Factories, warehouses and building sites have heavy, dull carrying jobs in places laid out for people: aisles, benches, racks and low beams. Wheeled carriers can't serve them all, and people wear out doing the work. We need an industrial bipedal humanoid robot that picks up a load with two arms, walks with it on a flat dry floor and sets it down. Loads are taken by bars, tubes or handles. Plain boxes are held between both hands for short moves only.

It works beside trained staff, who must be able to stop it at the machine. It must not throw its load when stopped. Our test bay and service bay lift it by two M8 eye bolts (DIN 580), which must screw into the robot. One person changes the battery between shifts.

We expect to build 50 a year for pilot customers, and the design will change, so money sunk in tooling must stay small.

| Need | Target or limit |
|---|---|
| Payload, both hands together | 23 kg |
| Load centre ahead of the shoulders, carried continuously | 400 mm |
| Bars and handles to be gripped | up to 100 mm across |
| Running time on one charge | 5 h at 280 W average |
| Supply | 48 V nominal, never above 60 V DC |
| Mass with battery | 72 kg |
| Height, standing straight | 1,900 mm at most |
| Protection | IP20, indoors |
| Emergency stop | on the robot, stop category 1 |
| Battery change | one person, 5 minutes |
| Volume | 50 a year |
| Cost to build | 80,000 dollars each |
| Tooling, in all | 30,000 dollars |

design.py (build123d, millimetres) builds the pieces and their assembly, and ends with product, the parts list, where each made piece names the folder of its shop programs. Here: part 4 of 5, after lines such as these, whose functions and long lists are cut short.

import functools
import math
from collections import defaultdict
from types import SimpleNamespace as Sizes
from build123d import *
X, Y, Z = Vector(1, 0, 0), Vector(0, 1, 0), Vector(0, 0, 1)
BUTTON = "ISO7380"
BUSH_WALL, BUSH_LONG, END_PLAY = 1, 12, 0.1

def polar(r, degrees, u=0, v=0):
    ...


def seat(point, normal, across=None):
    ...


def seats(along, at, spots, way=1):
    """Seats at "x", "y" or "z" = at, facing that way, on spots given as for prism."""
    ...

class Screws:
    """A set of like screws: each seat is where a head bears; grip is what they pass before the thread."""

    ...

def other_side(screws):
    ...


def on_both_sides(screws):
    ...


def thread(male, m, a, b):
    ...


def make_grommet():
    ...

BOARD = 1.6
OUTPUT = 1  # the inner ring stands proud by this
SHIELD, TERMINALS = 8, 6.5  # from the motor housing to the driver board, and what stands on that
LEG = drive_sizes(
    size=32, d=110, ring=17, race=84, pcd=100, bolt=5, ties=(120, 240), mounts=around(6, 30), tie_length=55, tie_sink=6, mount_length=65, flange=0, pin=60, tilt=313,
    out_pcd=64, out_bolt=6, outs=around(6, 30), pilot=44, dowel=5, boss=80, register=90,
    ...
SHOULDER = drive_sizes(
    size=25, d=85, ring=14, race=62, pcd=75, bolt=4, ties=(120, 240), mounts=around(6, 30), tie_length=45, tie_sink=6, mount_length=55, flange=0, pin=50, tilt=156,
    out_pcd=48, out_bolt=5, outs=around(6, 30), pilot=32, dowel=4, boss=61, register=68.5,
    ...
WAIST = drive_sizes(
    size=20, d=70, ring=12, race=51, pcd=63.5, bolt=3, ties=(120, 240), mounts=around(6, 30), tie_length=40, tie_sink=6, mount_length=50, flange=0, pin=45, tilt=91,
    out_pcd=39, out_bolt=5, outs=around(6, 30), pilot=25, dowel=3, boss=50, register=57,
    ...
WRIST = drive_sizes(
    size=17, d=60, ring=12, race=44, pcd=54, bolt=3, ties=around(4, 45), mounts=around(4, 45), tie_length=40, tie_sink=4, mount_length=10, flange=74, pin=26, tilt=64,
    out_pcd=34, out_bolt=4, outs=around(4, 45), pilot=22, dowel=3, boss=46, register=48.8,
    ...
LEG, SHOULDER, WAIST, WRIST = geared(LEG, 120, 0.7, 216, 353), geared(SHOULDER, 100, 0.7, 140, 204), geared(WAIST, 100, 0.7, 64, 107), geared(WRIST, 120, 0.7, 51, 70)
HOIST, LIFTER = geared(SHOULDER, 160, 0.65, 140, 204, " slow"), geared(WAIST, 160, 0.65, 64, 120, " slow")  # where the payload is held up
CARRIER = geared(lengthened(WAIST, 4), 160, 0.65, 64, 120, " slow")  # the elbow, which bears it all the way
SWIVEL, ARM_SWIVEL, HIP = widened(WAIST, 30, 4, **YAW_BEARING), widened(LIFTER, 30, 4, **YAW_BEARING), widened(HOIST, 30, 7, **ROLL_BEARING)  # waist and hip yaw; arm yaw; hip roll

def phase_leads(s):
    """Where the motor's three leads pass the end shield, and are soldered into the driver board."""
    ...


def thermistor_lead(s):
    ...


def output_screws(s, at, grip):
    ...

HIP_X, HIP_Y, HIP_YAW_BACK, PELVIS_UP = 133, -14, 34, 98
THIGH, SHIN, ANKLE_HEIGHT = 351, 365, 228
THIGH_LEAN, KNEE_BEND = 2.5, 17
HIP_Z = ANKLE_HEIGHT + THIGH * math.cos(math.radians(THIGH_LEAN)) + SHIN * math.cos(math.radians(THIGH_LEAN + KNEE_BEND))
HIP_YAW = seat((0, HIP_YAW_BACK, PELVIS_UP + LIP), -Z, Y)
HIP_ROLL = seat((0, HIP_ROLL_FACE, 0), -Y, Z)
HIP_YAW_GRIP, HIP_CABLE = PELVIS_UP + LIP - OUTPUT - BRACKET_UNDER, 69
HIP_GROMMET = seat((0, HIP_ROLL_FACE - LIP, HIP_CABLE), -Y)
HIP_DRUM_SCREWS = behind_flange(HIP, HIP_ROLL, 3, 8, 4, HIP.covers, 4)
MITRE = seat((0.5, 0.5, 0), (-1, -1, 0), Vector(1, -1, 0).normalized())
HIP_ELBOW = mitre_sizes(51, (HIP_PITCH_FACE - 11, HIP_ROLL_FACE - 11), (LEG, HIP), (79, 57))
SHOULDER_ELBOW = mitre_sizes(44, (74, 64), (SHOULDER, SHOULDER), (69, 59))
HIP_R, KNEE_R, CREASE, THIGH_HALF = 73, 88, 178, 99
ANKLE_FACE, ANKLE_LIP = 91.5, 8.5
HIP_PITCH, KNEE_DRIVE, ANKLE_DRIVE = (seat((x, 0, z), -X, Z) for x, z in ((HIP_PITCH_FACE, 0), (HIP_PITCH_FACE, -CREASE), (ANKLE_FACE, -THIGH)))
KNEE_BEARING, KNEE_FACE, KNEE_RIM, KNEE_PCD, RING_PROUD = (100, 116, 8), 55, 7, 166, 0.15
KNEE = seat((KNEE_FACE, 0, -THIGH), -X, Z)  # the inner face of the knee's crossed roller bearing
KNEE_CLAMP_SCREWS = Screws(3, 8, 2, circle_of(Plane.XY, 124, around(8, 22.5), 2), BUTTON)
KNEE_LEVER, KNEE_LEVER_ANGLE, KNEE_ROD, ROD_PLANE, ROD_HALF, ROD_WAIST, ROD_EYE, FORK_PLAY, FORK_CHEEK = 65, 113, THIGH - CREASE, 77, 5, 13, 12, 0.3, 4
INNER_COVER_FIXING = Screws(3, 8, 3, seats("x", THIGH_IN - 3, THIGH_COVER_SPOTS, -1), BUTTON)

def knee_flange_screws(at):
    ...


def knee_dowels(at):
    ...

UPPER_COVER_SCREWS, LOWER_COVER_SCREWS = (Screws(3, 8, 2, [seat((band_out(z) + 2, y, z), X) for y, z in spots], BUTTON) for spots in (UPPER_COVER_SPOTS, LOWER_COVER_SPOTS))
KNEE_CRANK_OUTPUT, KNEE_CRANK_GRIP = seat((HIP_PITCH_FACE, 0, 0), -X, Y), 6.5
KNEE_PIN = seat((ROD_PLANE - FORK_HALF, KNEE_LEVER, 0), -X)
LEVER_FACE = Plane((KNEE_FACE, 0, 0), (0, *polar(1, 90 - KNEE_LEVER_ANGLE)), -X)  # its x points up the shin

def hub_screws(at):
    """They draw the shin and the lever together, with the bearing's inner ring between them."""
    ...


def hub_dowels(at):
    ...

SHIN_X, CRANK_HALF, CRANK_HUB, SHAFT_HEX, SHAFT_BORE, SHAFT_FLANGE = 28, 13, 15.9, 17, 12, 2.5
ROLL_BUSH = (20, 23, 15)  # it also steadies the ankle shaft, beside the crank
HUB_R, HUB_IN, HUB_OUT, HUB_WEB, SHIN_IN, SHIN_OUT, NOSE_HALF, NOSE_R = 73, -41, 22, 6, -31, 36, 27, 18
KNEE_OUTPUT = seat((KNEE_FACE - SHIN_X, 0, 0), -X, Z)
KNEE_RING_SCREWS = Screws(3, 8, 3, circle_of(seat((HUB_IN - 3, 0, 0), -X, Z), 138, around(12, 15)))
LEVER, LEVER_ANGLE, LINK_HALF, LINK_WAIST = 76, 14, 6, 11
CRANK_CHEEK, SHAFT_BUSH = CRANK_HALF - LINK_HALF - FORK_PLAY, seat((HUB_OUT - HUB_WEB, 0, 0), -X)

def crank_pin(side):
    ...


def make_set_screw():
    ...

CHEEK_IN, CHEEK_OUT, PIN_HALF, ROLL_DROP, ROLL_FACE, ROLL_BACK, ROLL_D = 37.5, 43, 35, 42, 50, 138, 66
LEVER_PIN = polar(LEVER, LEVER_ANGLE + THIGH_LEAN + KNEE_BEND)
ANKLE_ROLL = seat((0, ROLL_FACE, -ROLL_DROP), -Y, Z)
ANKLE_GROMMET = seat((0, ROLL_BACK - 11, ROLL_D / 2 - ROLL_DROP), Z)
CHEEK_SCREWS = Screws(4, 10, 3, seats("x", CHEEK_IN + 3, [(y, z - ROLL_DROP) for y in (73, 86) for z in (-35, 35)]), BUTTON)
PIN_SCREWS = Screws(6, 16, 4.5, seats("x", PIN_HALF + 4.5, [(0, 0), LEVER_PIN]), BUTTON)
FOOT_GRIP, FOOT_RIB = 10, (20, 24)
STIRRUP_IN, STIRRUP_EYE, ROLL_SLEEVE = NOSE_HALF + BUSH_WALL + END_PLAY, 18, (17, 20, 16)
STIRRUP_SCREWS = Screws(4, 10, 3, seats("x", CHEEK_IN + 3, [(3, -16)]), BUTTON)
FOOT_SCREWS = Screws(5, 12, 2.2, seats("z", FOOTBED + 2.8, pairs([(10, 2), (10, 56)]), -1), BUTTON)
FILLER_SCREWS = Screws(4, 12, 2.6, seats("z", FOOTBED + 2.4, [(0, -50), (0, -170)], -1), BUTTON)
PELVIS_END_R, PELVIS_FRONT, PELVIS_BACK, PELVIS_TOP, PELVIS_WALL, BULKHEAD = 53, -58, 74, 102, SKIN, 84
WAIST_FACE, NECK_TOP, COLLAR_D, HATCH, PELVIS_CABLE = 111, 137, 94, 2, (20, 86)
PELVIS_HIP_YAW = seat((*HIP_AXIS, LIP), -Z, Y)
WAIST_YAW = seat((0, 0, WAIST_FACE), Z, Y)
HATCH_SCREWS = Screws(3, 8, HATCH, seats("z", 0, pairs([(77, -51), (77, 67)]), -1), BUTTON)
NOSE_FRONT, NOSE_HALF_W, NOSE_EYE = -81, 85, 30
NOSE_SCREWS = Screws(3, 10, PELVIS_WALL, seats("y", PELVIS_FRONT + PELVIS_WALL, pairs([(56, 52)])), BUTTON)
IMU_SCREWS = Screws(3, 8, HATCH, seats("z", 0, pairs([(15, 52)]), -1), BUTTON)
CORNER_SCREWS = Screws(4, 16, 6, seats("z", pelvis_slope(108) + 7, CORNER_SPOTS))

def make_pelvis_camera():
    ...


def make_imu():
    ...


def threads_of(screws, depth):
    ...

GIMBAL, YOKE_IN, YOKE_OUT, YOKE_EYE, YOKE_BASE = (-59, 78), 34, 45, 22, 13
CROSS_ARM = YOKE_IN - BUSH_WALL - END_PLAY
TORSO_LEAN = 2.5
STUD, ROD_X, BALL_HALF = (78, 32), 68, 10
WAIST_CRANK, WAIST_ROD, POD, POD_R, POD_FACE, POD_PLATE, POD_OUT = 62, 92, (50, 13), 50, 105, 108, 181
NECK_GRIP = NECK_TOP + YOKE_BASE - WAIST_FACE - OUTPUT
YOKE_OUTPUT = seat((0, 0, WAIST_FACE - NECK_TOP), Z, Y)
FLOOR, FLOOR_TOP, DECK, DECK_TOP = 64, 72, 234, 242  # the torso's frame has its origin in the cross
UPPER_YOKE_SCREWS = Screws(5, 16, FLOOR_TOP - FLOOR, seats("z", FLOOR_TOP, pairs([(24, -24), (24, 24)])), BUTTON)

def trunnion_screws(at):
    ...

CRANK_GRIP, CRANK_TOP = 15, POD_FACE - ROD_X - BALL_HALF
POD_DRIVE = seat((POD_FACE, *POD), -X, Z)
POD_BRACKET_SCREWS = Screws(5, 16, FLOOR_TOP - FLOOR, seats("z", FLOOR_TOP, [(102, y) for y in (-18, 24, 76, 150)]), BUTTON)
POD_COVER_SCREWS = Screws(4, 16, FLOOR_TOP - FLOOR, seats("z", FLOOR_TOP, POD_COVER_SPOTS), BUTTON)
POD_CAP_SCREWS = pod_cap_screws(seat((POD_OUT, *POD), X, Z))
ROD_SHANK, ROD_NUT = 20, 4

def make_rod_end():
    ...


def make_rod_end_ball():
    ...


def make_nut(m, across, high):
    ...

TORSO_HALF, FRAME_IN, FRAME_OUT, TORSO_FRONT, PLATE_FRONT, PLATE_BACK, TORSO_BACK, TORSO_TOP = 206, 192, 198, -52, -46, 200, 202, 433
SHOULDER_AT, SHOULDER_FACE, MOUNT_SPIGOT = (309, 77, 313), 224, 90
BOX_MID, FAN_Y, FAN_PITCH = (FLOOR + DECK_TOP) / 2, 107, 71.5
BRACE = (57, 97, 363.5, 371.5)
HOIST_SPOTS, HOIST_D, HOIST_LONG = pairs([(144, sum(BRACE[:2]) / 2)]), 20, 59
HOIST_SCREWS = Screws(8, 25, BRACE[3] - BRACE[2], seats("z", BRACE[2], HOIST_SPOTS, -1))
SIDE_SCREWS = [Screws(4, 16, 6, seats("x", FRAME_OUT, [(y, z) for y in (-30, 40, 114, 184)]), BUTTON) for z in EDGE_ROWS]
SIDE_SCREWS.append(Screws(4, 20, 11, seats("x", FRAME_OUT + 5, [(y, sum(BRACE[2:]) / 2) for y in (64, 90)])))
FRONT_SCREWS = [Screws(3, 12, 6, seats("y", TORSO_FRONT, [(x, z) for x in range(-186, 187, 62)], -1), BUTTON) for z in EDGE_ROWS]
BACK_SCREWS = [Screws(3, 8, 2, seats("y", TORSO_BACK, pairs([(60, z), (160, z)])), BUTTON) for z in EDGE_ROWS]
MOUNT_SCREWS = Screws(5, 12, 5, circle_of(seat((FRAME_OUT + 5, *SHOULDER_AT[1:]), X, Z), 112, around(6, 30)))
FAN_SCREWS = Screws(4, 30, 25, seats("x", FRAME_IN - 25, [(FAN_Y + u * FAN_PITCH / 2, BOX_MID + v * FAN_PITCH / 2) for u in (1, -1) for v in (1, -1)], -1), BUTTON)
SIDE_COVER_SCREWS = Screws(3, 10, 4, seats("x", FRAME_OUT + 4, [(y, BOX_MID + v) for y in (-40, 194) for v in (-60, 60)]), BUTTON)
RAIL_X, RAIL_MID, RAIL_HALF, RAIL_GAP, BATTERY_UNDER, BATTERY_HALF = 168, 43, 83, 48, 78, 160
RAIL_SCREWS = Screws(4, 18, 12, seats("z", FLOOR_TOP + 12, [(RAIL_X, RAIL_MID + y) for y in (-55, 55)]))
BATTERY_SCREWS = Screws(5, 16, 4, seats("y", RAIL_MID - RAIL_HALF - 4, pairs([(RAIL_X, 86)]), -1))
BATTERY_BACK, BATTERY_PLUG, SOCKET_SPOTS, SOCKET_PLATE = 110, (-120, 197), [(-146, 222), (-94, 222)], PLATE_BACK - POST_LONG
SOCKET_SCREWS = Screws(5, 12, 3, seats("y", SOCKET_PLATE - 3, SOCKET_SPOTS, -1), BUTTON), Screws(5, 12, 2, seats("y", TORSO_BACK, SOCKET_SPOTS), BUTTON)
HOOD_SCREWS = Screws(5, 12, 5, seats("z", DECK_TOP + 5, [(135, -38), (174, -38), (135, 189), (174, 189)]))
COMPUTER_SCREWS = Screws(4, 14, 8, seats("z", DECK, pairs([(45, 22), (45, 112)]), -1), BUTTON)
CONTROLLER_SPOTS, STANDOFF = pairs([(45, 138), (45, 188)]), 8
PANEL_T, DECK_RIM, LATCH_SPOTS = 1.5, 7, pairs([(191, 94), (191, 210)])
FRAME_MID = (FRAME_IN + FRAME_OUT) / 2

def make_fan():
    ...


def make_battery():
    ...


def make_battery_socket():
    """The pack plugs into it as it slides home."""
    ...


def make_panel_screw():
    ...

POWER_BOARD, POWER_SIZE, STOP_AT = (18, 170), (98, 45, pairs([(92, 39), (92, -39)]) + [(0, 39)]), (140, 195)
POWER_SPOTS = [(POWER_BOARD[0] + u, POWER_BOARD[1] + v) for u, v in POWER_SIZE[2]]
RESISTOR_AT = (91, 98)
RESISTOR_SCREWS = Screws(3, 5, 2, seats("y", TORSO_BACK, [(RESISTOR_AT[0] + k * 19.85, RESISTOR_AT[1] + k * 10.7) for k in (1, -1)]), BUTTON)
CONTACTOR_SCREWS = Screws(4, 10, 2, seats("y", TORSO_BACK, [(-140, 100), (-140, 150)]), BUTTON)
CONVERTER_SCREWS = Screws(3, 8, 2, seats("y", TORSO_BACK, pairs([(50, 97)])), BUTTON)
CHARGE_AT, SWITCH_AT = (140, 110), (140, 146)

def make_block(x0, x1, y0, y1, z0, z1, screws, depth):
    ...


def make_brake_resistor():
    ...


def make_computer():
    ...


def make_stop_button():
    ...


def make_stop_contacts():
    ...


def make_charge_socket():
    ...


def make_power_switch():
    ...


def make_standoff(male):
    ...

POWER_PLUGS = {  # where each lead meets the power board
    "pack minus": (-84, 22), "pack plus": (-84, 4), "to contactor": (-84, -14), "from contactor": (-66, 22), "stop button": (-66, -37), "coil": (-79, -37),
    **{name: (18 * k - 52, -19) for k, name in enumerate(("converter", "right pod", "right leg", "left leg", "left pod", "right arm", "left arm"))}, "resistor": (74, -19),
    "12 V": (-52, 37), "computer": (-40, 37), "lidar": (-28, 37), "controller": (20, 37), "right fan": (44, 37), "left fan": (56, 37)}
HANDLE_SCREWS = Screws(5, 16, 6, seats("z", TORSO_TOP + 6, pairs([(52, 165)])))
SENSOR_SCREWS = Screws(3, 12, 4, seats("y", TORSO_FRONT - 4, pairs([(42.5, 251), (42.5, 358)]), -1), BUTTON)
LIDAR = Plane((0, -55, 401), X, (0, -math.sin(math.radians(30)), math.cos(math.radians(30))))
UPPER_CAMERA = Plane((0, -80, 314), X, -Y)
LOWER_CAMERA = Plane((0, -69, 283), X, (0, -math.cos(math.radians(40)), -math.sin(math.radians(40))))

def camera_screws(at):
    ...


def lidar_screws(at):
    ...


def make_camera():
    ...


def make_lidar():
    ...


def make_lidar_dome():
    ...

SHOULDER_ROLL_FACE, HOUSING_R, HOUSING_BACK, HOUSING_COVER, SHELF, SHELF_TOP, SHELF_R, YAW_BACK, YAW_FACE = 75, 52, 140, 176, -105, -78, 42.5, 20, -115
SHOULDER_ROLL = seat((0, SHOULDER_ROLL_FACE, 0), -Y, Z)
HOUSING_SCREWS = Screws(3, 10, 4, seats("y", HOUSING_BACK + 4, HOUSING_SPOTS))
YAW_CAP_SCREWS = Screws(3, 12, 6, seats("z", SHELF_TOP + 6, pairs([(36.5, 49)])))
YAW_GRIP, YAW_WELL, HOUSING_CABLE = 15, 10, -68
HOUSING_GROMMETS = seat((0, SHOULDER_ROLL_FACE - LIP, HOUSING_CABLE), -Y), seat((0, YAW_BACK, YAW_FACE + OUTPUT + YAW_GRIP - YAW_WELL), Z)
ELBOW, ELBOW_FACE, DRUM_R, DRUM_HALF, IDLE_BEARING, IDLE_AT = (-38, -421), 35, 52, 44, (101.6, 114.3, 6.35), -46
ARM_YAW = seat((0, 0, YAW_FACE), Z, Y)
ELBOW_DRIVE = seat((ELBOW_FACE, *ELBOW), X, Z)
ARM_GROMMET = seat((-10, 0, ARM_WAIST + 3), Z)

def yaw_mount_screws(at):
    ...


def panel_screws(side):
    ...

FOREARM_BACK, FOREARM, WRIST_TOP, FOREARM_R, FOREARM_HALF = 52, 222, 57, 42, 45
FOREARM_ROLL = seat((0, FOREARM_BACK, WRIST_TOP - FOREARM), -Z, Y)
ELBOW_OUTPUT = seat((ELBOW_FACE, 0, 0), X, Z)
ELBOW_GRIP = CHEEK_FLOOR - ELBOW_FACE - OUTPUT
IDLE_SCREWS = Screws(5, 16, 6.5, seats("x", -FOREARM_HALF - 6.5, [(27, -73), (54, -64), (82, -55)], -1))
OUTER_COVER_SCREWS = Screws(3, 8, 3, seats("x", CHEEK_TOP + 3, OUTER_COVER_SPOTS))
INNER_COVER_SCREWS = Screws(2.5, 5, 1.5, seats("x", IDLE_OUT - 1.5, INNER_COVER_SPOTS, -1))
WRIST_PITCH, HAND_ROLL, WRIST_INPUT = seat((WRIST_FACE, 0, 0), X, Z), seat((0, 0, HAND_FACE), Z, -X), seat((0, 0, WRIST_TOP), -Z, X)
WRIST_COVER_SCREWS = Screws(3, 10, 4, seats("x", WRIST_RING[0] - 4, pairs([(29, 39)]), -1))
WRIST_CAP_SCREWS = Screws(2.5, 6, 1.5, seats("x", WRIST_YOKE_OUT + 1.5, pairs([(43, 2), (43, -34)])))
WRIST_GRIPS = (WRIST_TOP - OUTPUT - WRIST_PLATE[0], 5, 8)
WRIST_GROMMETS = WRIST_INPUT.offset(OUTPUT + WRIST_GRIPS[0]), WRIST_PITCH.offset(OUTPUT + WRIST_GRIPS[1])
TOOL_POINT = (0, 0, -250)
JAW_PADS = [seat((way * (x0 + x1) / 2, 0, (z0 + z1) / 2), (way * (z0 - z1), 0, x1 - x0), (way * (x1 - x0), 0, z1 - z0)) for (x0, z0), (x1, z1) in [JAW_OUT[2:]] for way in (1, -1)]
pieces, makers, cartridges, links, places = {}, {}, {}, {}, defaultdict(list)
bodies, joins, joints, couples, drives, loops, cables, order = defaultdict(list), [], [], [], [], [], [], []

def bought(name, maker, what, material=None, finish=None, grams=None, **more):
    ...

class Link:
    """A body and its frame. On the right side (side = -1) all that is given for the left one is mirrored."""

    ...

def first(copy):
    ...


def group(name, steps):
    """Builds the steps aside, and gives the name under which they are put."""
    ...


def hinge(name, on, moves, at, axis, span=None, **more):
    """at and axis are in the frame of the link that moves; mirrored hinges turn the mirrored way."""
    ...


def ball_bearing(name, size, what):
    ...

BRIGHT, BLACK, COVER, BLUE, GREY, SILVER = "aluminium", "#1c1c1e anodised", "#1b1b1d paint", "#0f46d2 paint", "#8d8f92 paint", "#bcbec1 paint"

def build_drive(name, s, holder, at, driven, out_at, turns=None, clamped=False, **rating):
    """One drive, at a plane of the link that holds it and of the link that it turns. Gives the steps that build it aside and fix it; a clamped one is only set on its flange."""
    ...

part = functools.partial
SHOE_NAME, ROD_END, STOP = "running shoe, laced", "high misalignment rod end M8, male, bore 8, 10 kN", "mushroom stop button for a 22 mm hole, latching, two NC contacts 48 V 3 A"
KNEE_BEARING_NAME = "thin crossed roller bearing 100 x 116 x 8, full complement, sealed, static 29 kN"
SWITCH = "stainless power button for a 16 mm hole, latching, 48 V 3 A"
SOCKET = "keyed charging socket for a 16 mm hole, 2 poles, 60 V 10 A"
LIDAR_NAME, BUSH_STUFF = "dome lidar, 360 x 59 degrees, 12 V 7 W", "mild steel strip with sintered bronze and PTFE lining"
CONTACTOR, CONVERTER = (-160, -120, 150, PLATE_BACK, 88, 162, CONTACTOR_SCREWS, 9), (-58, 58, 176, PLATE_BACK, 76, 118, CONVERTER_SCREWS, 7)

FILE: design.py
bought("Grommet", make_grommet, "push-in grommet for a 12 mm hole, bore 8", "rubber", "black rubber", 0.3)
bought("Set screw", make_set_screw, "ISO4026 M5x8")
bought("Rod end", make_rod_end, ROD_END, "zinc steel", "blackened steel", 22, threads=[thread(True, 8, X * 38, X * 14)])
bought("Rod end ball", make_rod_end_ball, ROD_END, "bearing steel", "chrome", 18)
bought("Jam nut", part(make_nut, 8, 13, ROD_NUT), "ISO4035 M8")
ball_bearing("Knee bearing", KNEE_BEARING, KNEE_BEARING_NAME)
ball_bearing("Elbow bearing", IDLE_BEARING, "thin section bearing 101.6 x 114.3 x 6.35, radial, 7.5 kN")
bought("Battery", make_battery, "lithium-ion pack 13S8P, 48 V 40 Ah, 120 A peak, with switched protection board, fuse and thermistor", "104 cells 21700 in a case", "dark grey", 8200)
bought("Computer", make_computer, "embedded AI computer with radio, 12 V 60 W", "aluminium and laminate", "dark grey", 700, threads=threads_of(COMPUTER_SCREWS, 9))
bought("Contactor", part(make_block, *CONTACTOR), "sealed DC contactor 48 V 150 A with precharge relay, coil 48 V", "plastic and copper", "black plastic", 190, threads=threads_of(CONTACTOR_SCREWS, 9))
bought("Converter", part(make_block, *CONVERTER), "DC-DC converter 48 V to 12 V, 150 W", "aluminium and laminate", BRIGHT, 170, threads=threads_of(CONVERTER_SCREWS, 7))
bought("Brake resistor", make_brake_resistor, "wirewound resistor in an aluminium case, 3.3 ohm 50 W, 1200 J pulse", "aluminium and ceramic", "gold anodised", 35, threads=threads_of(RESISTOR_SCREWS, 3.5))
bought("Stop button", make_stop_button, STOP, "PA6", "red plastic", 28, threads=[thread(True, 22, Z * 0, Z * -13)])
bought("Stop contacts", make_stop_contacts, STOP, "PA6", "grey plastic", 32, threads=[thread(False, 22, Z * -2, Z * -14)])
bought("Charge socket", make_charge_socket, SOCKET, "brass", "nickel", 15, threads=[thread(True, 16, Z * 0, Z * -10)])
bought("Socket nut", part(make_nut, 16, 19, 3), SOCKET, "brass", "nickel", 3, threads=[thread(False, 16, Z * 0, Z * 3)])
bought("Power switch", make_power_switch, SWITCH, "stainless steel", "stainless steel", 16, threads=[thread(True, 16, Z * 0, Z * -15)])
bought("Switch nut", part(make_nut, 16, 19, 3), SWITCH, "brass", "nickel", 3, threads=[thread(False, 16, Z * 0, Z * 3)])
bought("Battery socket", make_battery_socket, "floating blind-mate socket, keyed, 48 V, 2 poles 120 A and 6 small poles", "PBT and copper", "black plastic", 55)
bought("Fan", make_fan, "brushless fan 80 mm square, 12 V 2 W", "PBT", "black plastic", 74)
bought("Camera", make_camera, "stereo depth camera, USB 5 V 3 W", "aluminium and glass", "gloss black", 110, threads=threads_of(camera_screws(Plane.XY), 7))
bought("Pelvis camera", make_pelvis_camera, "stereo depth camera module, USB 5 V 3 W", "aluminium and glass", "gloss black", 75)
bought("Lidar", make_lidar, LIDAR_NAME, "aluminium", "#2a2a2c paint", 230, threads=threads_of(lidar_screws(Plane.XY), 7))
bought("Lidar dome", make_lidar_dome, LIDAR_NAME, "polycarbonate", "gloss black", 35)
bought("Inertial unit", make_imu, "inertial measurement unit, CAN FD, two sockets in line, 12 V 1 W", "aluminium", "orange", 25, threads=threads_of(IMU_SCREWS, 9))
bought("Panel screw", make_panel_screw, "wing screw M5 x 7, captive", "steel", "blackened steel", 12, threads=[thread(True, 5, Z * 0, Z * -7)])
bought("Standoff", part(make_standoff, False), "brass spacer M3 x 8, tapped through", "brass", "brass", 1.4, threads=[thread(False, 3, Z * 0, Z * STANDOFF)])
bought("Stud standoff", part(make_standoff, True), "brass spacer M3 x 8 with a stud", "brass", "brass", 1.8,
       threads=[thread(True, 3, Z * 0, Z * -6), thread(False, 3, Z * STANDOFF, Z * 2)])


# ---------------------------------------------------------------- the robot, joint by joint

SIDES = {"left": 1, "right": -1}
ARM_POSE = {"left": (19, 11, 2, 7, -10, 30), "right": (17, 11, 3, 11, -10, 26)}  # shoulder pitch and roll, arm yaw, elbow, forearm roll, wrist pitch
tools = []


def posed(low, high, pose):
    return [low - pose, high - pose]


def press(link, name, direction, at, into, travel=40):
    copy = link.put(name, at)
    joins.append([copy, into, "press"])
    return link.step(copy, direction, travel)


def with_grommets(link, name, *holes, alike="x"):
    """The first steps of a group: a piece, and the grommets in its cable holes."""
    copy = link.put(name, alike)
    return [first(copy), *(press(link, "Grommet", at.z_dir, at, copy, 8) for at in holes)]


def bearing(name, inner_link, inner_at, outer_link, outer_at):
    return [inner_link.put(f"{name} inner ring", inner_at), outer_link.put(f"{name} outer ring", outer_at)]


def build_foot(n, ankle, foot):
    bracket, sleeve = foot.put("Foot bracket"), foot.put("Roll sleeve", seat((0, ROLL_SLEEVE[2] / 2, -ROLL_DROP), -Y))
    joins.append([sleeve, bracket, "glue"])
    post = group(f"{n} foot bracket", [first(bracket), foot.step(sleeve, -Y, 40)])
    toes = group(f"{n} filler", [first(filler := foot.put("Shoe filler")), foot.inserts(FILLER_SCREWS, filler)])
    sole = group(f"{n} foot", [
        first(foot.put("Foot plate")), foot.step(toes, Z), *foot.screw(FILLER_SCREWS), foot.step(post, Z, 220), *foot.screw(FOOT_SCREWS)])
    under = foot.child(foot.name, Pos(0, 0, -ANKLE_HEIGHT))
    shoe = [under.step([under.put("Shoe midsole"), under.put("Shoe outsole")], -Z), {"put": [under.put("Shoe upper")], "in_place": "opened"}]  # it is pulled on whole and laced
    return shoe, group(f"{n} ankle", [
        *with_grommets(ankle, "Ankle drum", ANKLE_GROMMET), *build_drive(f"{n} ankle roll", WRIST, ankle, ANKLE_ROLL, foot, ANKLE_ROLL),
        foot.step(sole, -Y), *foot.screw(output_screws(WRIST, ANKLE_ROLL, FOOT_GRIP))])

def build_leg(n, side):
    hip = Link(f"{n} hip bracket", Pos(HIP_X, HIP_Y, HIP_Z), side)
    elbow = hip.child(f"{n} hip elbow")
    thigh = elbow.child(f"{n} thigh", Rot(THIGH_LEAN, 0, 0))
    shin = thigh.child(f"{n} shin", Pos(SHIN_X, 0, -THIGH) * Rot(KNEE_BEND, 0, 0))
    ankle = shin.child(f"{n} ankle", Pos(0, 0, -SHIN) * Rot(-THIGH_LEAN - KNEE_BEND, 0, 0))
    foot, crank = ankle.child(f"{n} foot"), shin.child(f"{n} ankle crank", Rot(LEVER_ANGLE, 0, 0))
    link, body = shin.child(f"{n} ankle link", Pos(0, *polar(LEVER, LEVER_ANGLE))), pelvis.on_side(side)
    turn = KNEE_BEND + KNEE_LEVER_ANGLE
    knee_crank, lever = thigh.child(f"{n} knee crank", Pos(0, 0, -CREASE) * Rot(turn, 0, 0)), shin.child(shin.name, Pos(-SHIN_X, 0, 0) * Rot(KNEE_LEVER_ANGLE, 0, 0))
    knee_rod = thigh.child(f"{n} knee rod", Pos(ROD_PLANE, *polar(KNEE_LEVER, turn, 0, -CREASE)))
    hinge(f"{n} hip yaw", body, hip, HIP_YAW.origin, Z, [-45, 90])
    other = "right" if side > 0 else "left"
    hinge(f"{n} hip roll", hip, elbow, HIP_ROLL.origin, -Y, [-20, 30], after={f"{other} hip roll": 20})  # the other leg makes way
    hinge(f"{n} hip pitch", elbow, thigh, HIP_PITCH.origin, -X, posed(-30, 110, -THIGH_LEAN))
    hinge(f"{n} knee", thigh, shin, KNEE_OUTPUT.origin, X, posed(0, 130, KNEE_BEND))
    hinge(f"{n} ankle pitch", shin, ankle, (0, 0, 0), -X, posed(-30, 45, THIGH_LEAN + KNEE_BEND))
    hinge(f"{n} ankle roll", ankle, foot, ANKLE_ROLL.origin, Y, [-20, 20])
    shaft_at = seat((ANKLE_FACE - SHIN_X, 0, 0), -X, Z)
    hinge(crank.name, thigh, crank, shaft_at.origin, X)
    hinge(link.name, crank, link, (0, 0, 0), X)
    hinge(knee_crank.name, thigh, knee_crank, KNEE_CRANK_OUTPUT.origin, X)
    hinge(knee_rod.name, knee_crank, knee_rod, (0, 0, 0), X)
    loops.append(dict(between=[knee_rod.name, shin.name], at=knee_rod.point((0, 0, -KNEE_ROD)), axis=X))
    loops.append(dict(between=[link.name, ankle.name], at=link.point((0, 0, -SHIN)), axis=X))

    def bushed(rod, name, bush, half, long):
        copy = rod.put(name)
        return group(f"{n} {name.lower()} with bushes", [first(copy), *(press(rod, bush, X, at, copy) for at in seats("x", -half, [(0, 0), (0, -long)]))])

    shoe, lower = build_foot(n, ankle, foot)
    arm, upper_arm, lower_arm, leg, tub = crank.put("Ankle crank"), knee_crank.put("Knee crank"), lever.put("Knee lever"), shin.put("Shin"), thigh.put("Thigh", "y")
    linkage = group(f"{n} linkage", [first(arm), link.step(bushed(link, "Ankle link", "Ankle bush", LINK_HALF, SHIN), Y), press(crank, "Crank pin", X * side, crank_pin(side), arm)])
    calf = group(f"{n} shin", [
        first(leg), press(shin, "Roll bush", -X, seat(SHAFT_BUSH.origin, X), leg, 20),
        *(press(shin, "Pitch bush", X * way, seat((way * (NOSE_HALF + BUSH_WALL), 0, -SHIN), X * way), leg) for way in (1, -1)), shin.step(linkage, Y)])
    knee_linkage = group(f"{n} knee linkage", [
        first(lower_arm), *(press(lever, "Dowel 5x10", -X, at.offset(-6), lower_arm, 12) for at in hub_dowels(LEVER_FACE)),
        lever.step(bushed(knee_rod, "Knee rod", "Knee bush", ROD_HALF, KNEE_ROD), Y, 40), press(lever, "Knee pin", -X, KNEE_PIN, lower_arm, 25),
        knee_crank.step(upper_arm, -Z, 40), press(knee_crank, "Knee pin", -X, KNEE_PIN, upper_arm, 25)])
    at_knee, depth = thigh.child(thigh.name, KNEE.location), -KNEE_BEARING[2]
    knee = group(f"{n} knee flange", [
        first(at_knee.put("Knee flange", Plane.XY)), at_knee.step(bearing("Knee bearing", shin, KNEE_OUTPUT.offset(depth), thigh, KNEE.offset(depth)), Z, 15),
        at_knee.fit("Knee clamp", Z, Plane.XY, 10), *at_knee.screw(KNEE_CLAMP_SCREWS)])
    hanger = group(f"{n} stirrup", [first(stirrup := ankle.put("Ankle stirrup")), press(ankle, "Roll bush", Y, seat((0, -ROLL_BUSH[2] / 2, -ROLL_DROP), Y), stirrup)])
    cheeks = [ankle.put(f"Ankle cheek {hand}") for hand in (("left", "right") if side > 0 else ("right", "left"))]
    whole = group(f"{n} leg", [
        first(tub), *(press(thigh, "Dowel 5x10", -X, at.offset(-6), tub, 12) for at in knee_dowels(KNEE)), *build_drive(f"{n} hip pitch", LEG, thigh, HIP_PITCH, elbow, HIP_ELBOW.faces[0]),
        *build_drive(f"{n} knee", LEG, thigh, KNEE_DRIVE, knee_crank, KNEE_CRANK_OUTPUT, knee_crank.name),
        *build_drive(f"{n} ankle pitch", SHOULDER, thigh, ANKLE_DRIVE, crank, shaft_at, crank.name, **{"with": f"{n} knee"}),
        crank.fit("Ankle shaft", -X, shaft_at, 40), *crank.screw(output_screws(SHOULDER, shaft_at, SHAFT_FLANGE)),
        thigh.step(knee_linkage, -X, 100), *knee_crank.screw(output_screws(LEG, KNEE_CRANK_OUTPUT, KNEE_CRANK_GRIP)), thigh.step(knee, -X, 80), *thigh.screw(knee_flange_screws(KNEE)),
        thigh.fit("Inner cover", -X, "y", 40), *thigh.screw(INNER_COVER_FIXING), shin.step(calf, -X), *shin.screw(hub_screws(KNEE_OUTPUT)), crank.fit("Set screw", Z, seat((0, 0, SHAFT_HEX / 2 + 8), Z), 20),
        shin.fit("Knee ring", -X, seat((HUB_IN, 0, 0), -X, Z)), *shin.screw(KNEE_RING_SCREWS),
        ankle.step(hanger, -Z, 60), ankle.step([ankle.put("Ankle pin", at) for at in seats("x", 0, [(0, 0), LEVER_PIN])], X), ankle.step(cheeks[0], X), *ankle.screw(PIN_SCREWS),
        ankle.step(lower, Y, 350), ankle.step(cheeks[1], -X), *ankle.screw(other_side(PIN_SCREWS)), *ankle.screw(on_both_sides(STIRRUP_SCREWS)), *ankle.screw(on_both_sides(CHEEK_SCREWS)), *shoe,
        thigh.fit("Upper thigh cover", X, "y"), *thigh.screw(UPPER_COVER_SCREWS), thigh.fit("Lower thigh cover", X, "y"), *thigh.screw(LOWER_COVER_SCREWS),
        elbow.fit("Hip elbow", -X, "z"), *elbow.screw(output_screws(LEG, HIP_ELBOW.faces[0], HIP_ELBOW.grip))])
    bracket = group(f"{n} hip", [
        *with_grommets(hip, "Hip bracket", HIP_GROMMET), *build_drive(f"{n} hip roll", HIP, hip, HIP_ROLL, elbow, HIP_ELBOW.faces[1]), hip.fit("Hip drum", Y), *hip.screw(HIP_DRUM_SCREWS)])
    return [
        *build_drive(f"{n} hip yaw", SWIVEL, body, PELVIS_HIP_YAW, hip, HIP_YAW), body.fit("Pelvis corner", Z), *body.screw(CORNER_SCREWS),
        hip.step(bracket, -Z), *hip.screw(output_screws(SWIVEL, HIP_YAW, HIP_YAW_GRIP))], [
        hip.step(whole, -Y, 400), *elbow.screw(output_screws(HIP, HIP_ELBOW.faces[1], HIP_ELBOW.grip)), elbow.fit("Hip cap", -Y, "z"), *elbow.screw(HIP_ELBOW.screws)]


def build_arm(n, side):
    pitch, roll, yaw, bend, twist, tilt = ARM_POSE[n]
    body = torso.on_side(side)
    shoulder = body.child(f"{n} shoulder elbow", Pos(*SHOULDER_AT) * Rot(-pitch, 0, 0))
    elbow, housing = shoulder.child(shoulder.name, Rot(0, 180, 0)), shoulder.child(f"{n} shoulder housing", Rot(0, -roll, 0))
    upper = housing.child(f"{n} upper arm", Pos(0, YAW_BACK, 0) * Rot(0, 0, yaw))
    forearm = upper.child(f"{n} forearm", Pos(0, *ELBOW) * Rot(-bend, 0, 0))
    wrist = forearm.child(f"{n} wrist", Pos(0, FOREARM_BACK, -FOREARM) * Rot(0, 0, twist))
    yoke = wrist.child(f"{n} wrist yoke", Rot(-tilt, 0, 0))
    hand = yoke.child(f"{n} hand")
    hinge(f"{n} shoulder pitch", body, shoulder, (SHOULDER_FACE - SHOULDER_AT[0], 0, 0), -X, posed(-60, 170, pitch))
    hinge(f"{n} shoulder roll", shoulder, housing, SHOULDER_ROLL.origin, -Y, posed(-10, 120, roll), after={f"{n} shoulder pitch": 60})  # inward only before the chest
    hinge(f"{n} arm yaw", housing, upper, ARM_YAW.origin, Z, posed(-90, 90, yaw), after={f"{n} shoulder roll": 15})  # clear of the thigh
    hinge(f"{n} elbow", upper, forearm, ELBOW_OUTPUT.origin, -X, posed(0, 130, bend))
    hinge(f"{n} forearm roll", forearm, wrist, WRIST_INPUT.origin, Z, posed(-90, 90, twist))
    hinge(f"{n} wrist pitch", wrist, yoke, WRIST_PITCH.origin, -X, posed(-70, 70, tilt))
    hinge(f"{n} hand roll", yoke, hand, HAND_ROLL.origin, Z, [-90, 90])

    jaws, liner, pads = hand.put("Hand"), hand.put("Jaw liner"), [hand.put("Jaw pad", at) for at in JAW_PADS]
    cuff = hand.put("Hand cuff", HAND_ROLL)
    joins.extend([piece, jaws, "glue"] for piece in (cuff, liner, *pads))
    tools.append(dict(on=jaws, at=hand.point(TOOL_POINT), payload_kg=PAYLOAD / 2))
    grip = group(f"{n} hand", [
        first(jaws), hand.step(cuff, Z, 40), hand.step(liner, Y), *(hand.step(pad, at.z_dir, 20) for pad, at in zip(pads, JAW_PADS)), *build_drive(f"{n} hand roll", WRIST, hand, HAND_ROLL, yoke, HAND_ROLL),
        yoke.step(group(f"{n} wrist yoke", with_grommets(yoke, "Wrist yoke", WRIST_GROMMETS[1], alike="y")), Z), *yoke.screw(output_screws(WRIST, HAND_ROLL, WRIST_GRIPS[2]))])
    lower = group(f"{n} forearm", [
        first(forearm.put("Forearm")), *build_drive(f"{n} forearm roll", WRIST, forearm, FOREARM_ROLL, wrist, WRIST_INPUT),
        wrist.step(group(f"{n} wrist bracket", with_grommets(wrist, "Wrist bracket", WRIST_GROMMETS[0], alike="y")), -Z), *wrist.screw(output_screws(WRIST, WRIST_INPUT, WRIST_GRIPS[0])), *build_drive(f"{n} wrist pitch", WRIST, wrist, WRIST_PITCH, yoke, WRIST_PITCH),
        wrist.fit("Wrist cover", -X, "y"), *wrist.screw(WRIST_COVER_SCREWS), yoke.step(grip, X, 200), *yoke.screw(output_screws(WRIST, WRIST_PITCH, WRIST_GRIPS[1])),
        yoke.fit("Wrist cap", X, "y", 20), *yoke.screw(WRIST_CAP_SCREWS)])
    rings, cheek = bearing("Elbow bearing", upper, seat((IDLE_AT, *ELBOW), -X, Z), forearm, seat((IDLE_AT, 0, 0), -X, Z)), forearm.put("Idle cheek")
    joins.append([rings[1], cheek, "glue"])
    idle = group(f"{n} idle cheek", [first(cheek), forearm.step(rings, X, 20)])
    panels = [upper.put(f"Arm panel {hand}") for hand in (("left", "right") if side > 0 else ("right", "left"))]
    shelf = seat((0, YAW_BACK, YAW_FACE), Z, Y)
    whole = group(f"{n} arm", [
        *with_grommets(upper, "Upper arm", ARM_GROMMET), *build_drive(f"{n} elbow", CARRIER, upper, ELBOW_DRIVE, forearm, ELBOW_OUTPUT),
        *build_drive(f"{n} arm yaw", ARM_SWIVEL, upper, ARM_YAW, housing, shelf, clamped=True), upper.fit("Yaw mount", Z, ARM_YAW, 20), *upper.screw(yaw_mount_screws(ARM_YAW)),
        upper.step(panels[0], X, 50), *upper.screw(panel_screws(1)), upper.step(panels[1], -X, 50), *upper.screw(panel_screws(-1)),
        forearm.step(lower, X, 200), *forearm.screw(output_screws(LIFTER, ELBOW_OUTPUT, ELBOW_GRIP)), forearm.step(idle, -X, 30), *forearm.screw(IDLE_SCREWS),
        forearm.fit("Outer elbow cover", X, travel=20), *forearm.screw(OUTER_COVER_SCREWS), forearm.fit("Inner elbow cover", -X, travel=20), *forearm.screw(INNER_COVER_SCREWS),
        housing.step(group(f"{n} shoulder housing", with_grommets(housing, "Shoulder housing", *HOUSING_GROMMETS)), Z), *housing.screw(output_screws(ARM_SWIVEL, shelf, YAW_GRIP)), *build_drive(f"{n} shoulder roll", HOIST, housing, SHOULDER_ROLL, elbow, SHOULDER_ELBOW.faces[1]),
        housing.fit("Yaw cap", -Y), *housing.screw(YAW_CAP_SCREWS), housing.fit("Housing cover", Y), *housing.screw(HOUSING_SCREWS),
        elbow.fit("Shoulder elbow", -Y, "z"), *elbow.screw(output_screws(SHOULDER, SHOULDER_ELBOW.faces[1], SHOULDER_ELBOW.grip))])
    mount_at = seat((SHOULDER_FACE, *SHOULDER_AT[1:]), X, Z)
    mount = group(f"{n} shoulder mount", [first(body.put("Shoulder mount", mount_at)), *build_drive(f"{n} shoulder pitch", HOIST, body, mount_at, elbow, SHOULDER_ELBOW.faces[0])])
    return [body.step(mount, X), *body.screw(MOUNT_SCREWS)], [
        body.step(whole, X, 300), *elbow.screw(output_screws(SHOULDER, SHOULDER_ELBOW.faces[0], SHOULDER_ELBOW.grip)),
        elbow.fit("Shoulder cap", MITRE.z_dir, "z", 20), *elbow.screw(SHOULDER_ELBOW.screws)]


def build_pod(n, side):
    """A waist drive with its crank and rod. The two together give pitch; against each other, roll."""
    body, base = torso.on_side(side), yoke.on_side(side)
    stud = (torso.frame.inverse() * yoke.frame * Pos(0, *STUD)).position
    reach, toward = math.dist(POD, (stud.Y, stud.Z)), math.atan2(stud.Z - POD[1], stud.Y - POD[0])
    angle = math.degrees(toward + math.acos((WAIST_CRANK ** 2 + reach ** 2 - WAIST_ROD ** 2) / (2 * WAIST_CRANK * reach)))
    pin = Vector(ROD_X, *polar(WAIST_CRANK, angle, *POD))
    along = (Vector(ROD_X, stud.Y, stud.Z) - pin).normalized()
    crank = body.child(f"{n} waist crank", Plane(POD_DRIVE.origin, (0, *polar(1, angle)), -X).location)
    rod = body.child(f"{n} waist rod", Plane(pin, along, X).location)
    hinge(crank.name, body, crank, (0, 0, 0), Z)
    joints.append(dict(name=rod.name, type="ball", on=crank.name, moves=rod.name, at=rod.point((0, 0, 0)), axis=rod.way(Z)))
    loops.append(dict(between=[rod.name, yoke.name], type="ball", at=rod.point((WAIST_ROD, 0, 0)), axis=X))
    ends = [Plane.XY, Plane((WAIST_ROD, 0, 0), -X, Z)]
    eyes = [[rod.put("Rod end", ends[0]), crank.put("Rod end ball", seat((WAIST_CRANK, 0, CRANK_TOP + BALL_HALF), Z))], [rod.put("Rod end", ends[1]), base.put("Rod end ball", seat((ROD_X, *STUD), X))]]
    nuts = [rod.put("Jam nut", seat(at.from_local_coords((ROD_SHANK, 0, 0)), at.x_dir)) for at in ends]
    eyes = [group(f"{n} rod end {k + 1}", [{"put": eye}, rod.step(nut, at.x_dir, 25)]) for k, (eye, nut, at) in enumerate(zip(eyes, nuts, ends))]
    strut = group(f"{n} rod", [first(rod.put("Waist rod", seat((ROD_SHANK + ROD_NUT, 0, 0), X))), rod.step(eyes[0], -X, 30), rod.step(eyes[1], X, 30)])
    joint, other, rating = ("waist pitch", "waist roll", WAIST_PITCH_RATING) if side > 0 else ("waist roll", "waist pitch", WAIST_ROLL_RATING)
    pod = group(f"{n} pod", [
        first(body.put("Pod bracket")), *build_drive(joint, LIFTER, body, POD_DRIVE, crank, Plane.XY, crank.name, **rating, **{"with": other}),
        crank.fit("Waist crank", Z, Plane.XY), *crank.screw(output_screws(WAIST, Plane.XY, CRANK_GRIP)), crank.step(strut, Z),
        *crank.screw(Screws(8, 35, 2 * BALL_HALF, [seat((WAIST_CRANK, 0, CRANK_TOP + 2 * BALL_HALF), Z)]))])
    shell = group(f"{n} pod cover", [first(cover := body.put("Pod cover")), body.inserts(POD_COVER_SCREWS, cover), body.inserts(POD_CAP_SCREWS, cover)])
    return [body.step(pod, -Z), *body.screw(POD_BRACKET_SCREWS), body.step(shell, X), *body.screw(POD_COVER_SCREWS), body.fit("Pod cap", X, seat((POD_OUT, *POD), X, Z), 20),
            *body.screw(POD_CAP_SCREWS), body.child(body.name, Pos(0, RAIL_MID, 0)).fit("Rail", Z, "y"), *body.screw(RAIL_SCREWS)]


def build_side_frame(n, side):
    body = torso.on_side(side)
    frame = group(f"{n} side frame", [
        first(body.child(body.name, Pos(FRAME_MID, 0, 0)).put("Side frame")), body.fit("Fan", -X, seat((FRAME_IN, FAN_Y, BOX_MID), -X, Z), 40), *body.screw(FAN_SCREWS)])
    return [body.step(frame, X), *body.screw(SIDE_SCREWS[0])]


def build_back():
    hold, behind = seats("y", PLATE_BACK, POWER_SPOTS, -1), seats("y", TORSO_BACK, POWER_SPOTS)
    stop_at, charge_at, switch_at = seats("y", TORSO_BACK, [STOP_AT, CHARGE_AT, SWITCH_AT])
    return group("back plate", [
        first(torso.put("Back plate")), torso.step([torso.put("Standoff", at) for at in hold], -Y, 20), *torso.screw(Screws(3, 5, 2, behind, BUTTON)),
        torso.fit("Power board", -Y, Plane((POWER_BOARD[0], PLATE_BACK - STANDOFF, POWER_BOARD[1]), X, -Y), 20), *torso.screw(Screws(3, 5, BOARD, [at.offset(STANDOFF + BOARD) for at in hold], BUTTON)),
        torso.fit("Contactor", -Y), *torso.screw(CONTACTOR_SCREWS), torso.fit("Converter", -Y), *torso.screw(CONVERTER_SCREWS), torso.fit("Brake resistor", -Y), *torso.screw(RESISTOR_SCREWS),
        torso.fit("Stop button", Y, stop_at, 30), torso.fit("Stop contacts", -Y, stop_at, 30), torso.fit("Charge socket", Y, charge_at, 30), torso.fit("Socket nut", -Y, charge_at.offset(-5), 30),
        torso.fit("Power switch", Y, switch_at, 40), torso.fit("Switch nut", -Y, switch_at.offset(-5), 40),
        torso.step([torso.put("Post", at) for at in seats("y", PLATE_BACK, SOCKET_SPOTS, -1)], -Y), *torso.screw(SOCKET_SCREWS[1]), torso.fit("Battery socket", -Y), *torso.screw(SOCKET_SCREWS[0])])


def build_sensors():
    steps = [first(torso.put("Sensor bracket"))]
    for at in (LOWER_CAMERA, UPPER_CAMERA):
        steps += [torso.fit("Camera", at.z_dir, at, 40), *torso.screw(camera_screws(at))]
    return group("sensors", [*steps, torso.step([torso.put("Lidar", LIDAR), torso.put("Lidar dome", LIDAR)], LIDAR.z_dir, 60), *torso.screw(lidar_screws(LIDAR))])


def build_gimbal():
    steps, centre = [yoke.fit("Neck", Z, YOKE_OUTPUT), yoke.fit("Lower yoke", Z), *yoke.screw(output_screws(SWIVEL, YOKE_OUTPUT, NECK_GRIP))], cross.put("Cross")
    bushed = group("cross", [first(centre), *(press(cross, "Waist bush", way, seat(way * (CROSS_ARM + BUSH_WALL), way, Z), centre) for way in (X, Y, -X, -Y))])
    steps.append(cross.step(bushed, Z))
    for link, centre, ways in ((yoke, Vector(0, *GIMBAL), (X, -X)), (torso, Vector(), (Y, -Y))):
        if link is torso:
            steps.append(torso.fit("Upper yoke", Z))
        for way in ways:
            at = seat(centre + way * YOKE_OUT, way, Z)
            steps += [link.fit("Trunnion", way, at, 30), *link.screw(trunnion_screws(at))]
    return steps


PAYLOAD = 23
WAIST_LEVERAGE = 1.8, 1.04  # turns of each crank to one of pitch, and of roll, when upright
WAIST_PITCH_RATING, WAIST_ROLL_RATING = (dict(rated=round(2 * k * LIFTER.rated), peak=round(2 * k * LIFTER.peak), speed=round(LIFTER.speed / k)) for k in WAIST_LEVERAGE)
pelvis = Link("pelvis", Pos(0, 0, HIP_Z + PELVIS_UP))
yoke = pelvis.child("waist yoke", Pos(0, 0, NECK_TOP))
cross = yoke.child("waist cross", Pos(0, *GIMBAL) * Rot(TORSO_LEAN, 0, 0))
torso = cross.child("torso")
hinge("waist yaw", pelvis, yoke, YOKE_OUTPUT.origin, Z, [-90, 90])
hinge("waist pitch", yoke, cross, (0, 0, 0), X, posed(-15, 45, TORSO_LEAN))
hinge("waist roll", cross, torso, (0, 0, 0), Y, [-20, 20], after={f"{n} shoulder roll": 20 for n in SIDES})  # with the arms clear of the thighs

nose = group("nose", [first(snout := pelvis.put("Pelvis nose")), pelvis.inserts(NOSE_SCREWS, snout), pelvis.fit("Pelvis camera", Y)])
steps = [*with_grommets(pelvis, "Pelvis", *(seat((side * BULKHEAD, *PELVIS_CABLE), X * side) for side in SIDES.values())), pelvis.step(nose, -Y), *pelvis.screw(NOSE_SCREWS), *build_drive("waist yaw", SWIVEL, pelvis, WAIST_YAW, yoke, YOKE_OUTPUT)]
legs, arms = ([build(n, side) for n, side in SIDES.items()] for build in (build_leg, build_arm))
hatch = group("hatch", [first(pelvis.put("Hatch")), pelvis.fit("Inertial unit", Z), *pelvis.screw(IMU_SCREWS)])
steps += [pelvis.step(hatch, -Z), *pelvis.screw(HATCH_SCREWS), *legs[0][0], *legs[1][0], *legs[0][1], *legs[1][1], *build_gimbal()]

floor = group("floor", [first(torso.put("Floor")), *(step for n, side in SIDES.items() for step in build_pod(n, side))])
stand = seats("z", DECK_TOP, CONTROLLER_SPOTS)
deck = group("deck", [
    first(torso.put("Deck")), torso.fit("Computer", Z), *torso.screw(COMPUTER_SCREWS), torso.step([torso.put("Stud standoff", at) for at in stand], Z, 20),
    torso.fit("Controller board", Z, seat((0, (CONTROLLER_SPOTS[0][1] + CONTROLLER_SPOTS[2][1]) / 2, DECK_TOP + STANDOFF), Z), 20),
    *torso.screw(Screws(3, 6, BOARD, [at.offset(STANDOFF + BOARD) for at in stand], BUTTON))])

brace = group("brace", [first(torso.put("Brace")), torso.step([torso.put("Hoisting post", at) for at in seats("z", BRACE[3], HOIST_SPOTS)], Z, 20), *torso.screw(HOIST_SCREWS)])
steps += [torso.step(floor, Z, 200), *torso.screw(UPPER_YOKE_SCREWS), *yoke.screw(on_both_sides(Screws(8, 35, 2 * BALL_HALF, [seat((ROD_X + BALL_HALF, *STUD), X)], BUTTON))),
          *build_side_frame("left", 1), *build_side_frame("right", -1), torso.step(deck, Z, 200), *torso.screw(on_both_sides(SIDE_SCREWS[1])),
          *arms[0][0], *arms[1][0], torso.step(brace, Z), *torso.screw(on_both_sides(SIDE_SCREWS[2])),
          torso.step(build_back(), Y), *torso.screw(BACK_SCREWS[0]), *torso.screw(BACK_SCREWS[1]), torso.fit("Chest frame", -Y), *torso.screw(FRONT_SCREWS[0]), *torso.screw(FRONT_SCREWS[1])]
for n, side in SIDES.items():
    body = torso.on_side(side)
    hood = group(f"{n} hood", [first(half := body.put("Hood")), *(body.inserts(screws, half, slice(0, None, 2)) for screws in (HANDLE_SCREWS, SENSOR_SCREWS))])
    steps += [body.child(body.name, Pos(0, 0, BOX_MID)).fit("Side cover", X, "z"), *body.screw(SIDE_COVER_SCREWS), body.step(hood, X, 260), *body.screw(HOOD_SCREWS)]
steps += [torso.step(build_sensors(), -Y), *torso.screw(SENSOR_SCREWS), torso.fit("Handle", Z), *torso.screw(HANDLE_SCREWS), *arms[0][1], *arms[1][1],
          torso.fit("Battery", -Y, travel=250), *torso.screw(BATTERY_SCREWS), torso.fit("Chest panel", -Y, travel=20),
          torso.step([torso.put("Panel screw", seat((x, TORSO_FRONT - PANEL_T, z), -Y, Z)) for x, z in LATCH_SPOTS], -Y, 20)]
order += steps


# ---------------------------------------------------------------- electrics
# Rails:
#   48 V pack, 120 A peak, switched by the power button through its protection board: battery -> socket -> power board -> converter (5 A fuse), and the stop circuit with the contactor's coil (1 A fuse).
#   48 V drive link: power board -> contactor -> power board. Each branch has its own fuse, and one size of wire from end to end: each leg 30 A on 2.5 mm2, each arm 20 A on 1.5 mm2, each waist pod 10 A on 0.75 mm2.
#     A leg draws 12 A rising from a squat with the load, and 35 A for the moment of a knee's peak; its fuse passes 40 A for seconds. A chopper on the power board switches the brake resistor across the link
#     above 57 V, so that the joints can brake with the pack full or the contactor open.
#   12 V 12 A: converter -> power board -> computer 5 A, controller board 0.5 A, lidar 0.6 A, two fans 0.2 A each, and the signal lead of each branch (1 A fuse each). It does not pass the contactor.
#     It feeds the inertial unit (0.1 A), and the processor and gate driver of every driver board (70 mA each) once the link has fallen.
#   5 V 0.6 A by USB from the computer: each of the three cameras.
# Each motor, with its thermistor and two encoder rings, is on the driver board of its own cartridge. Phase currents, rated and peak: size 32 takes 16 and 45 A, 25 takes 14 and 33 A, 20 takes 5.5 (the long one 7.7) and 15 A, 17 takes 4.4 and 9 A.
# Stop, category 1: the button's two NC contacts tell the controller at once, which sets the load down and crouches. Each contact also starts a 3 s timer on the power board, and either timer drops the contactor, whatever the software does.
#   There are no brakes: when the link falls, the drivers, which live on by the 12 V, short their motors, and the joints sink at about 15 degrees a second.
# A limb's lead is two ETFE power cores and three signal cores (CAN pair and 12 V, which returns by the minus core) in a braid. The power cores end in narrow ring lugs, M3 for plus and M4 for minus, and the lead that goes on shares the same two
#   50 A terminals, so that no board carries another's current. The signal cores end in a keyed 4-way GH plug. Lugs and plug pass an 8 mm bore one after the other, so each lead is finished and tested before it is threaded.
#   At a board the braid ends and the cores part
#   left leg: power board, waist yaw, inertial unit (signal cores only, and ground from the socket's fourth pin), hip yaw, hip roll, hip pitch, knee, ankle pitch, ankle roll; right leg: the same from the hip yaw on;
#   each arm: power board, shoulder pitch, shoulder roll, arm yaw, elbow, forearm roll, wrist pitch, hand roll; each waist pod: power board.
# Three CAN FD lines (1 and 4 Mbit/s) run from end to end, with a 120 ohm plug at each end and nowhere else: left ankle to left pod, right ankle to right pod, hand to hand. The legs' are served at 1 kHz.
#   The controller board taps their middles, and the computer reaches it by USB.

LEG_LEAD, ARM_LEAD = 5, 4.2


def via(link, *steps):
    """Points of a cable on a link, each with the way in which it runs there."""
    return [[link.name, link.point(point), link.way(Vector(way).normalized())] for point, way in zip(steps[::2], steps[1::2])]


def backward(points):
    return [[body, point, -way] for body, point, way in reversed(points)]


def socket(name, way, toward=-1):
    """The end of a lead that leaves one side of a driver board (way: 1 or -1) toward the axis or, with toward = 1, toward the rim."""
    s, case = cartridges[name].s, cartridges[name].case
    return via(case, (0, way * (s.can / 2 - 9), -s.board - BOARD - 4), Y * way * toward)


def through(name, way):
    """From a driver board through the cable tube to the output."""
    s, case, out = cartridges[name].s, cartridges[name].case, cartridges[name].out
    rear = -s.board - BOARD
    return socket(name, way) + via(case, (0, way * 11, rear - 5), -Y * way, (0, 0, rear + 6), Z) + via(out, (0, 0, OUTPUT + 4), Z)


def down_waist(u, v):
    """One of the leads that lie side by side in the waist yaw drive's tube, as far as its rear end."""
    return via(torso, (4 * u, 112 + v, 60), (0, -1, -1), (2 * u, 66 + v, 6), (0, -1, -4)) + via(yoke, (u, v, 20), -Z) + via(pelvis, (u, v, WAIST_FACE - SWIVEL.length + TERMINALS), -Z)


def cable(d, *runs, finish="black rubber"):
    cables.append(dict(d=d, finish=finish, through=[point for run in runs for point in run]))


def wire_motor(s, case):
    """Three phases and the thermistor's twin lead, from the winding to the driver board."""
    for (x, y), finish in zip((*phase_leads(s), thermistor_lead(s)), ("red rubber", "yellow rubber", "blue rubber", "white rubber")):
        cable(1.3, via(case, (x, y * case.side, 1 - s.end), -Z, (x, y * case.side, -s.board), -Z), finish=finish)


def terminate(name):
    """The last board of a CAN line has a 120 ohm resistor across its free socket."""
    s, case = cartridges[name].s, cartridges[name].case
    y, z, way = case.side * (s.can / 2 - 9), -s.board - BOARD - 3, case.side
    cable(1, via(case, (3, y, z), -Y * way, (5, y - 3 * way, z), X, (7, y, z), Y * way))


def plug(name, bend=None, aside=0):
    """The end of a cable that leaves the power board, and turns the way of bend."""
    u, v = POWER_PLUGS[name]
    start = Vector(POWER_BOARD[0] + u + aside, PLATE_BACK - STANDOFF - BOARD - 10, POWER_BOARD[1] + v)
    return via(torso, start, -Y, *((start + (Vector(bend).normalized() - Y) * 22, bend) if bend else ()))


def into(name, way):
    return backward(socket(name, way, 1))


def wire_leg(n, side):
    body = pelvis.on_side(side)
    hip, elbow, thigh, shin, ankle = (links[f"{n} {part}"] for part in ("hip bracket", "hip elbow", "thigh", "shin", "ankle"))
    yaw, roll, pitch, knee, lift, tilt = (f"{n} {joint}" for joint in ("hip yaw", "hip roll", "hip pitch", "knee", "ankle pitch", "ankle roll"))
    feed, drum, rear = plug(f"{n} leg") + via(torso, (14 * side, 150, 116), -Z) + down_waist(2.8 * side, -0.8), cartridges[roll].case, -HIP.board - BOARD - 4
    to_hip = via(body, (60, 10, 56), Z, (80, *PELVIS_CABLE), X) + into(yaw, -1)
    if side > 0:
        cable(LEG_LEAD, feed, backward(socket("waist yaw", -1)))
        cable(LEG_LEAD, socket("waist yaw", -1, 1), to_hip)
    else:
        cable(LEG_LEAD, feed, via(body, (22, -12, 18), X), to_hip)
    cable(LEG_LEAD, through(yaw, 1), via(hip, (0, HIP_YAW_BACK, 87), -Z, (0, 52, HIP_CABLE), Y, (0, 92, HIP_CABLE), Y, (0, 122, 52), (0, 2, -1), (0, 150, 49), Y),
          via(drum, (34, 8, rear - 0.5), (-2, 1, 0), (0, HIP.can / 2 - 9, rear), -X))
    cable(LEG_LEAD, through(roll, -1), via(elbow, (0, 48, 0), -Y, (48, 0, 0), X), backward(through(pitch, 1)))
    cable(LEG_LEAD, socket(pitch, -1, 1), via(thigh, (174, -62, -34), -Z, (168, -66, -140), -Z), into(knee, -1))
    cable(LEG_LEAD, socket(knee, 1, 1), via(thigh, (172, 66, -215), -Z, (162, 58, -315), -Z), into(lift, 1))
    cable(LEG_LEAD, through(lift, -1), via(shin, (-16, 0, 0), -X, (-30, 0, -18), -Z, (-22, -8, -150), -Z, (-18, 12, -270), (0, 1, -3)),
          via(ankle, (-20, 100, 70), (1, 4, -1), ANKLE_GROMMET.origin + Z * 15, -Z, ANKLE_GROMMET.origin - Z * 5, -Z), into(tilt, 1))
    terminate(tilt)


def wire_arm(n, side):
    body = torso.on_side(side)
    shoulder, housing, upper, forearm, wrist, palm = (links[f"{n} {part}"] for part in ("shoulder elbow", "shoulder housing", "upper arm", "forearm", "wrist", "wrist yoke"))
    pitch, roll, yaw, elbow, twist, tilt, turn = (f"{n} {joint}" for joint in ("shoulder pitch", "shoulder roll", "arm yaw", "elbow", "forearm roll", "wrist pitch", "hand roll"))
    cable(ARM_LEAD, plug(f"{n} arm", (0.3, 0, 1) if side > 0 else (-2, 0, 1)), via(body, (76, 158, 224), Z, (84, 156, 270), Z, (128, 130, 313), (1, -3, 1)), into(pitch, -1))
    cable(ARM_LEAD, through(pitch, 1), via(shoulder, (-44, 0, 0), X, (0, 44, 0), Y), backward(through(roll, 1)))
    cable(ARM_LEAD, socket(roll, -1, 1), via(housing, (-38, 160, -30), (1, -1, -2), (0, 118, -58), (0, -4, -1), (0, 70, HOUSING_CABLE), -Y, (0, 38, HOUSING_CABLE), -Y, (0, YAW_BACK, -88), -Z), backward(through(yaw, 1)))
    cable(ARM_LEAD, socket(yaw, -1, 1), via(upper, (-10, 0, -208), -Z, (-10, 0, -230), -Z, (-8, 14, -345), -Z, (-9, *polar(DRUM_R + 4, 45, *ELBOW)), (-1.4, -1, -1),
                                     (-26, *polar(45.8, 43, *ELBOW)), -X, (-41, *polar(44, 20, *ELBOW)), (-1, 0, -2)), into(elbow, -1))
    cable(ARM_LEAD, through(elbow, 1), via(forearm, (48, 0, 0), X, (61, 12, -9), (0, 4, -3), (61, 44, -42), (0, 1, -1), (46, 56, -52), -X, (14, 56, -56), -X, (0, 56, -70), -Z), into(twist, 1))
    cable(ARM_LEAD, through(twist, -1), via(wrist, (0, 0, 48), -Z, (-14, 0, 36), -X, (-36, 0, 22), -Z), into(tilt, 1))
    cable(ARM_LEAD, through(tilt, -1), via(palm, (62.5, 0, -14), -Z, (62.5, 0, -48), -Z, (50, 0, -61.5), -X, (12, 0, -61.5), -X), backward(through(turn, 1)))
    pod = "waist pitch" if side > 0 else "waist roll"
    cable(3.5, plug(f"{n} pod", (2 * side, 0, -1)), via(body, (110, 144, 100), (1, -1, -2), (134, 128, 68), -Z, (150, 96, 22), (1, -1, -1), (174, POD[0] + 40, POD[1]), X), into(pod, 1))
    for pole, finish in ((-1, "red rubber"), (1, "black rubber")):
        z = 160 + 4 * pole
        cable(1.2, plug(f"{n} fan", (side, 0, 0.2 * pole), 1.25 * pole), via(body, (110, 140, z + 12), X, (168, 156, z + 4), X, (178, 147, z), -Y), finish=finish)
    terminate(turn)
    terminate(pod)


for n, side in SIDES.items():
    wire_leg(n, side)
    wire_arm(n, side)
for drive in cartridges.values():
    wire_motor(drive.s, drive.case)
cable(3, via(torso, (20, 122, 260), Y, (14, 134, 236), -Z, (2, 132, 100), -Z), down_waist(0, 3.7), via(pelvis, (0, 0, 16), (0, -2, -1), (0, -46, NOSE_EYE), -Y, (0, PELVIS_FRONT, NOSE_EYE), -Y))  # pelvis camera
cable(2, socket("waist yaw", 1, 1), via(pelvis, (-42, 22, 22), Y, (-21, 52, 10), X))  # 12 V and CAN to the inertial unit
cable(2, via(pelvis, (21, 52, 10), X, (62, 36, 50), Z, (80, PELVIS_CABLE[0] + 2.6, PELVIS_CABLE[1]), X), into("left hip yaw", -1))  # and on from it
cable(4, plug("resistor", -Z), via(torso, (RESISTOR_AT[0], 168, 112), -Z, (RESISTOR_AT[0], PLATE_BACK - 15, RESISTOR_AT[1]), Y))
for at, x, z in ((LOWER_CAMERA, -12, 254), (UPPER_CAMERA, 0, 262), (LIDAR, 12, 270)):
    cable(3.5, via(torso, at.origin, -at.z_dir, at.origin - at.z_dir * 8, -at.z_dir, (x, -14, z + 22), (0, 1, -1), (x, 12, z), Y))
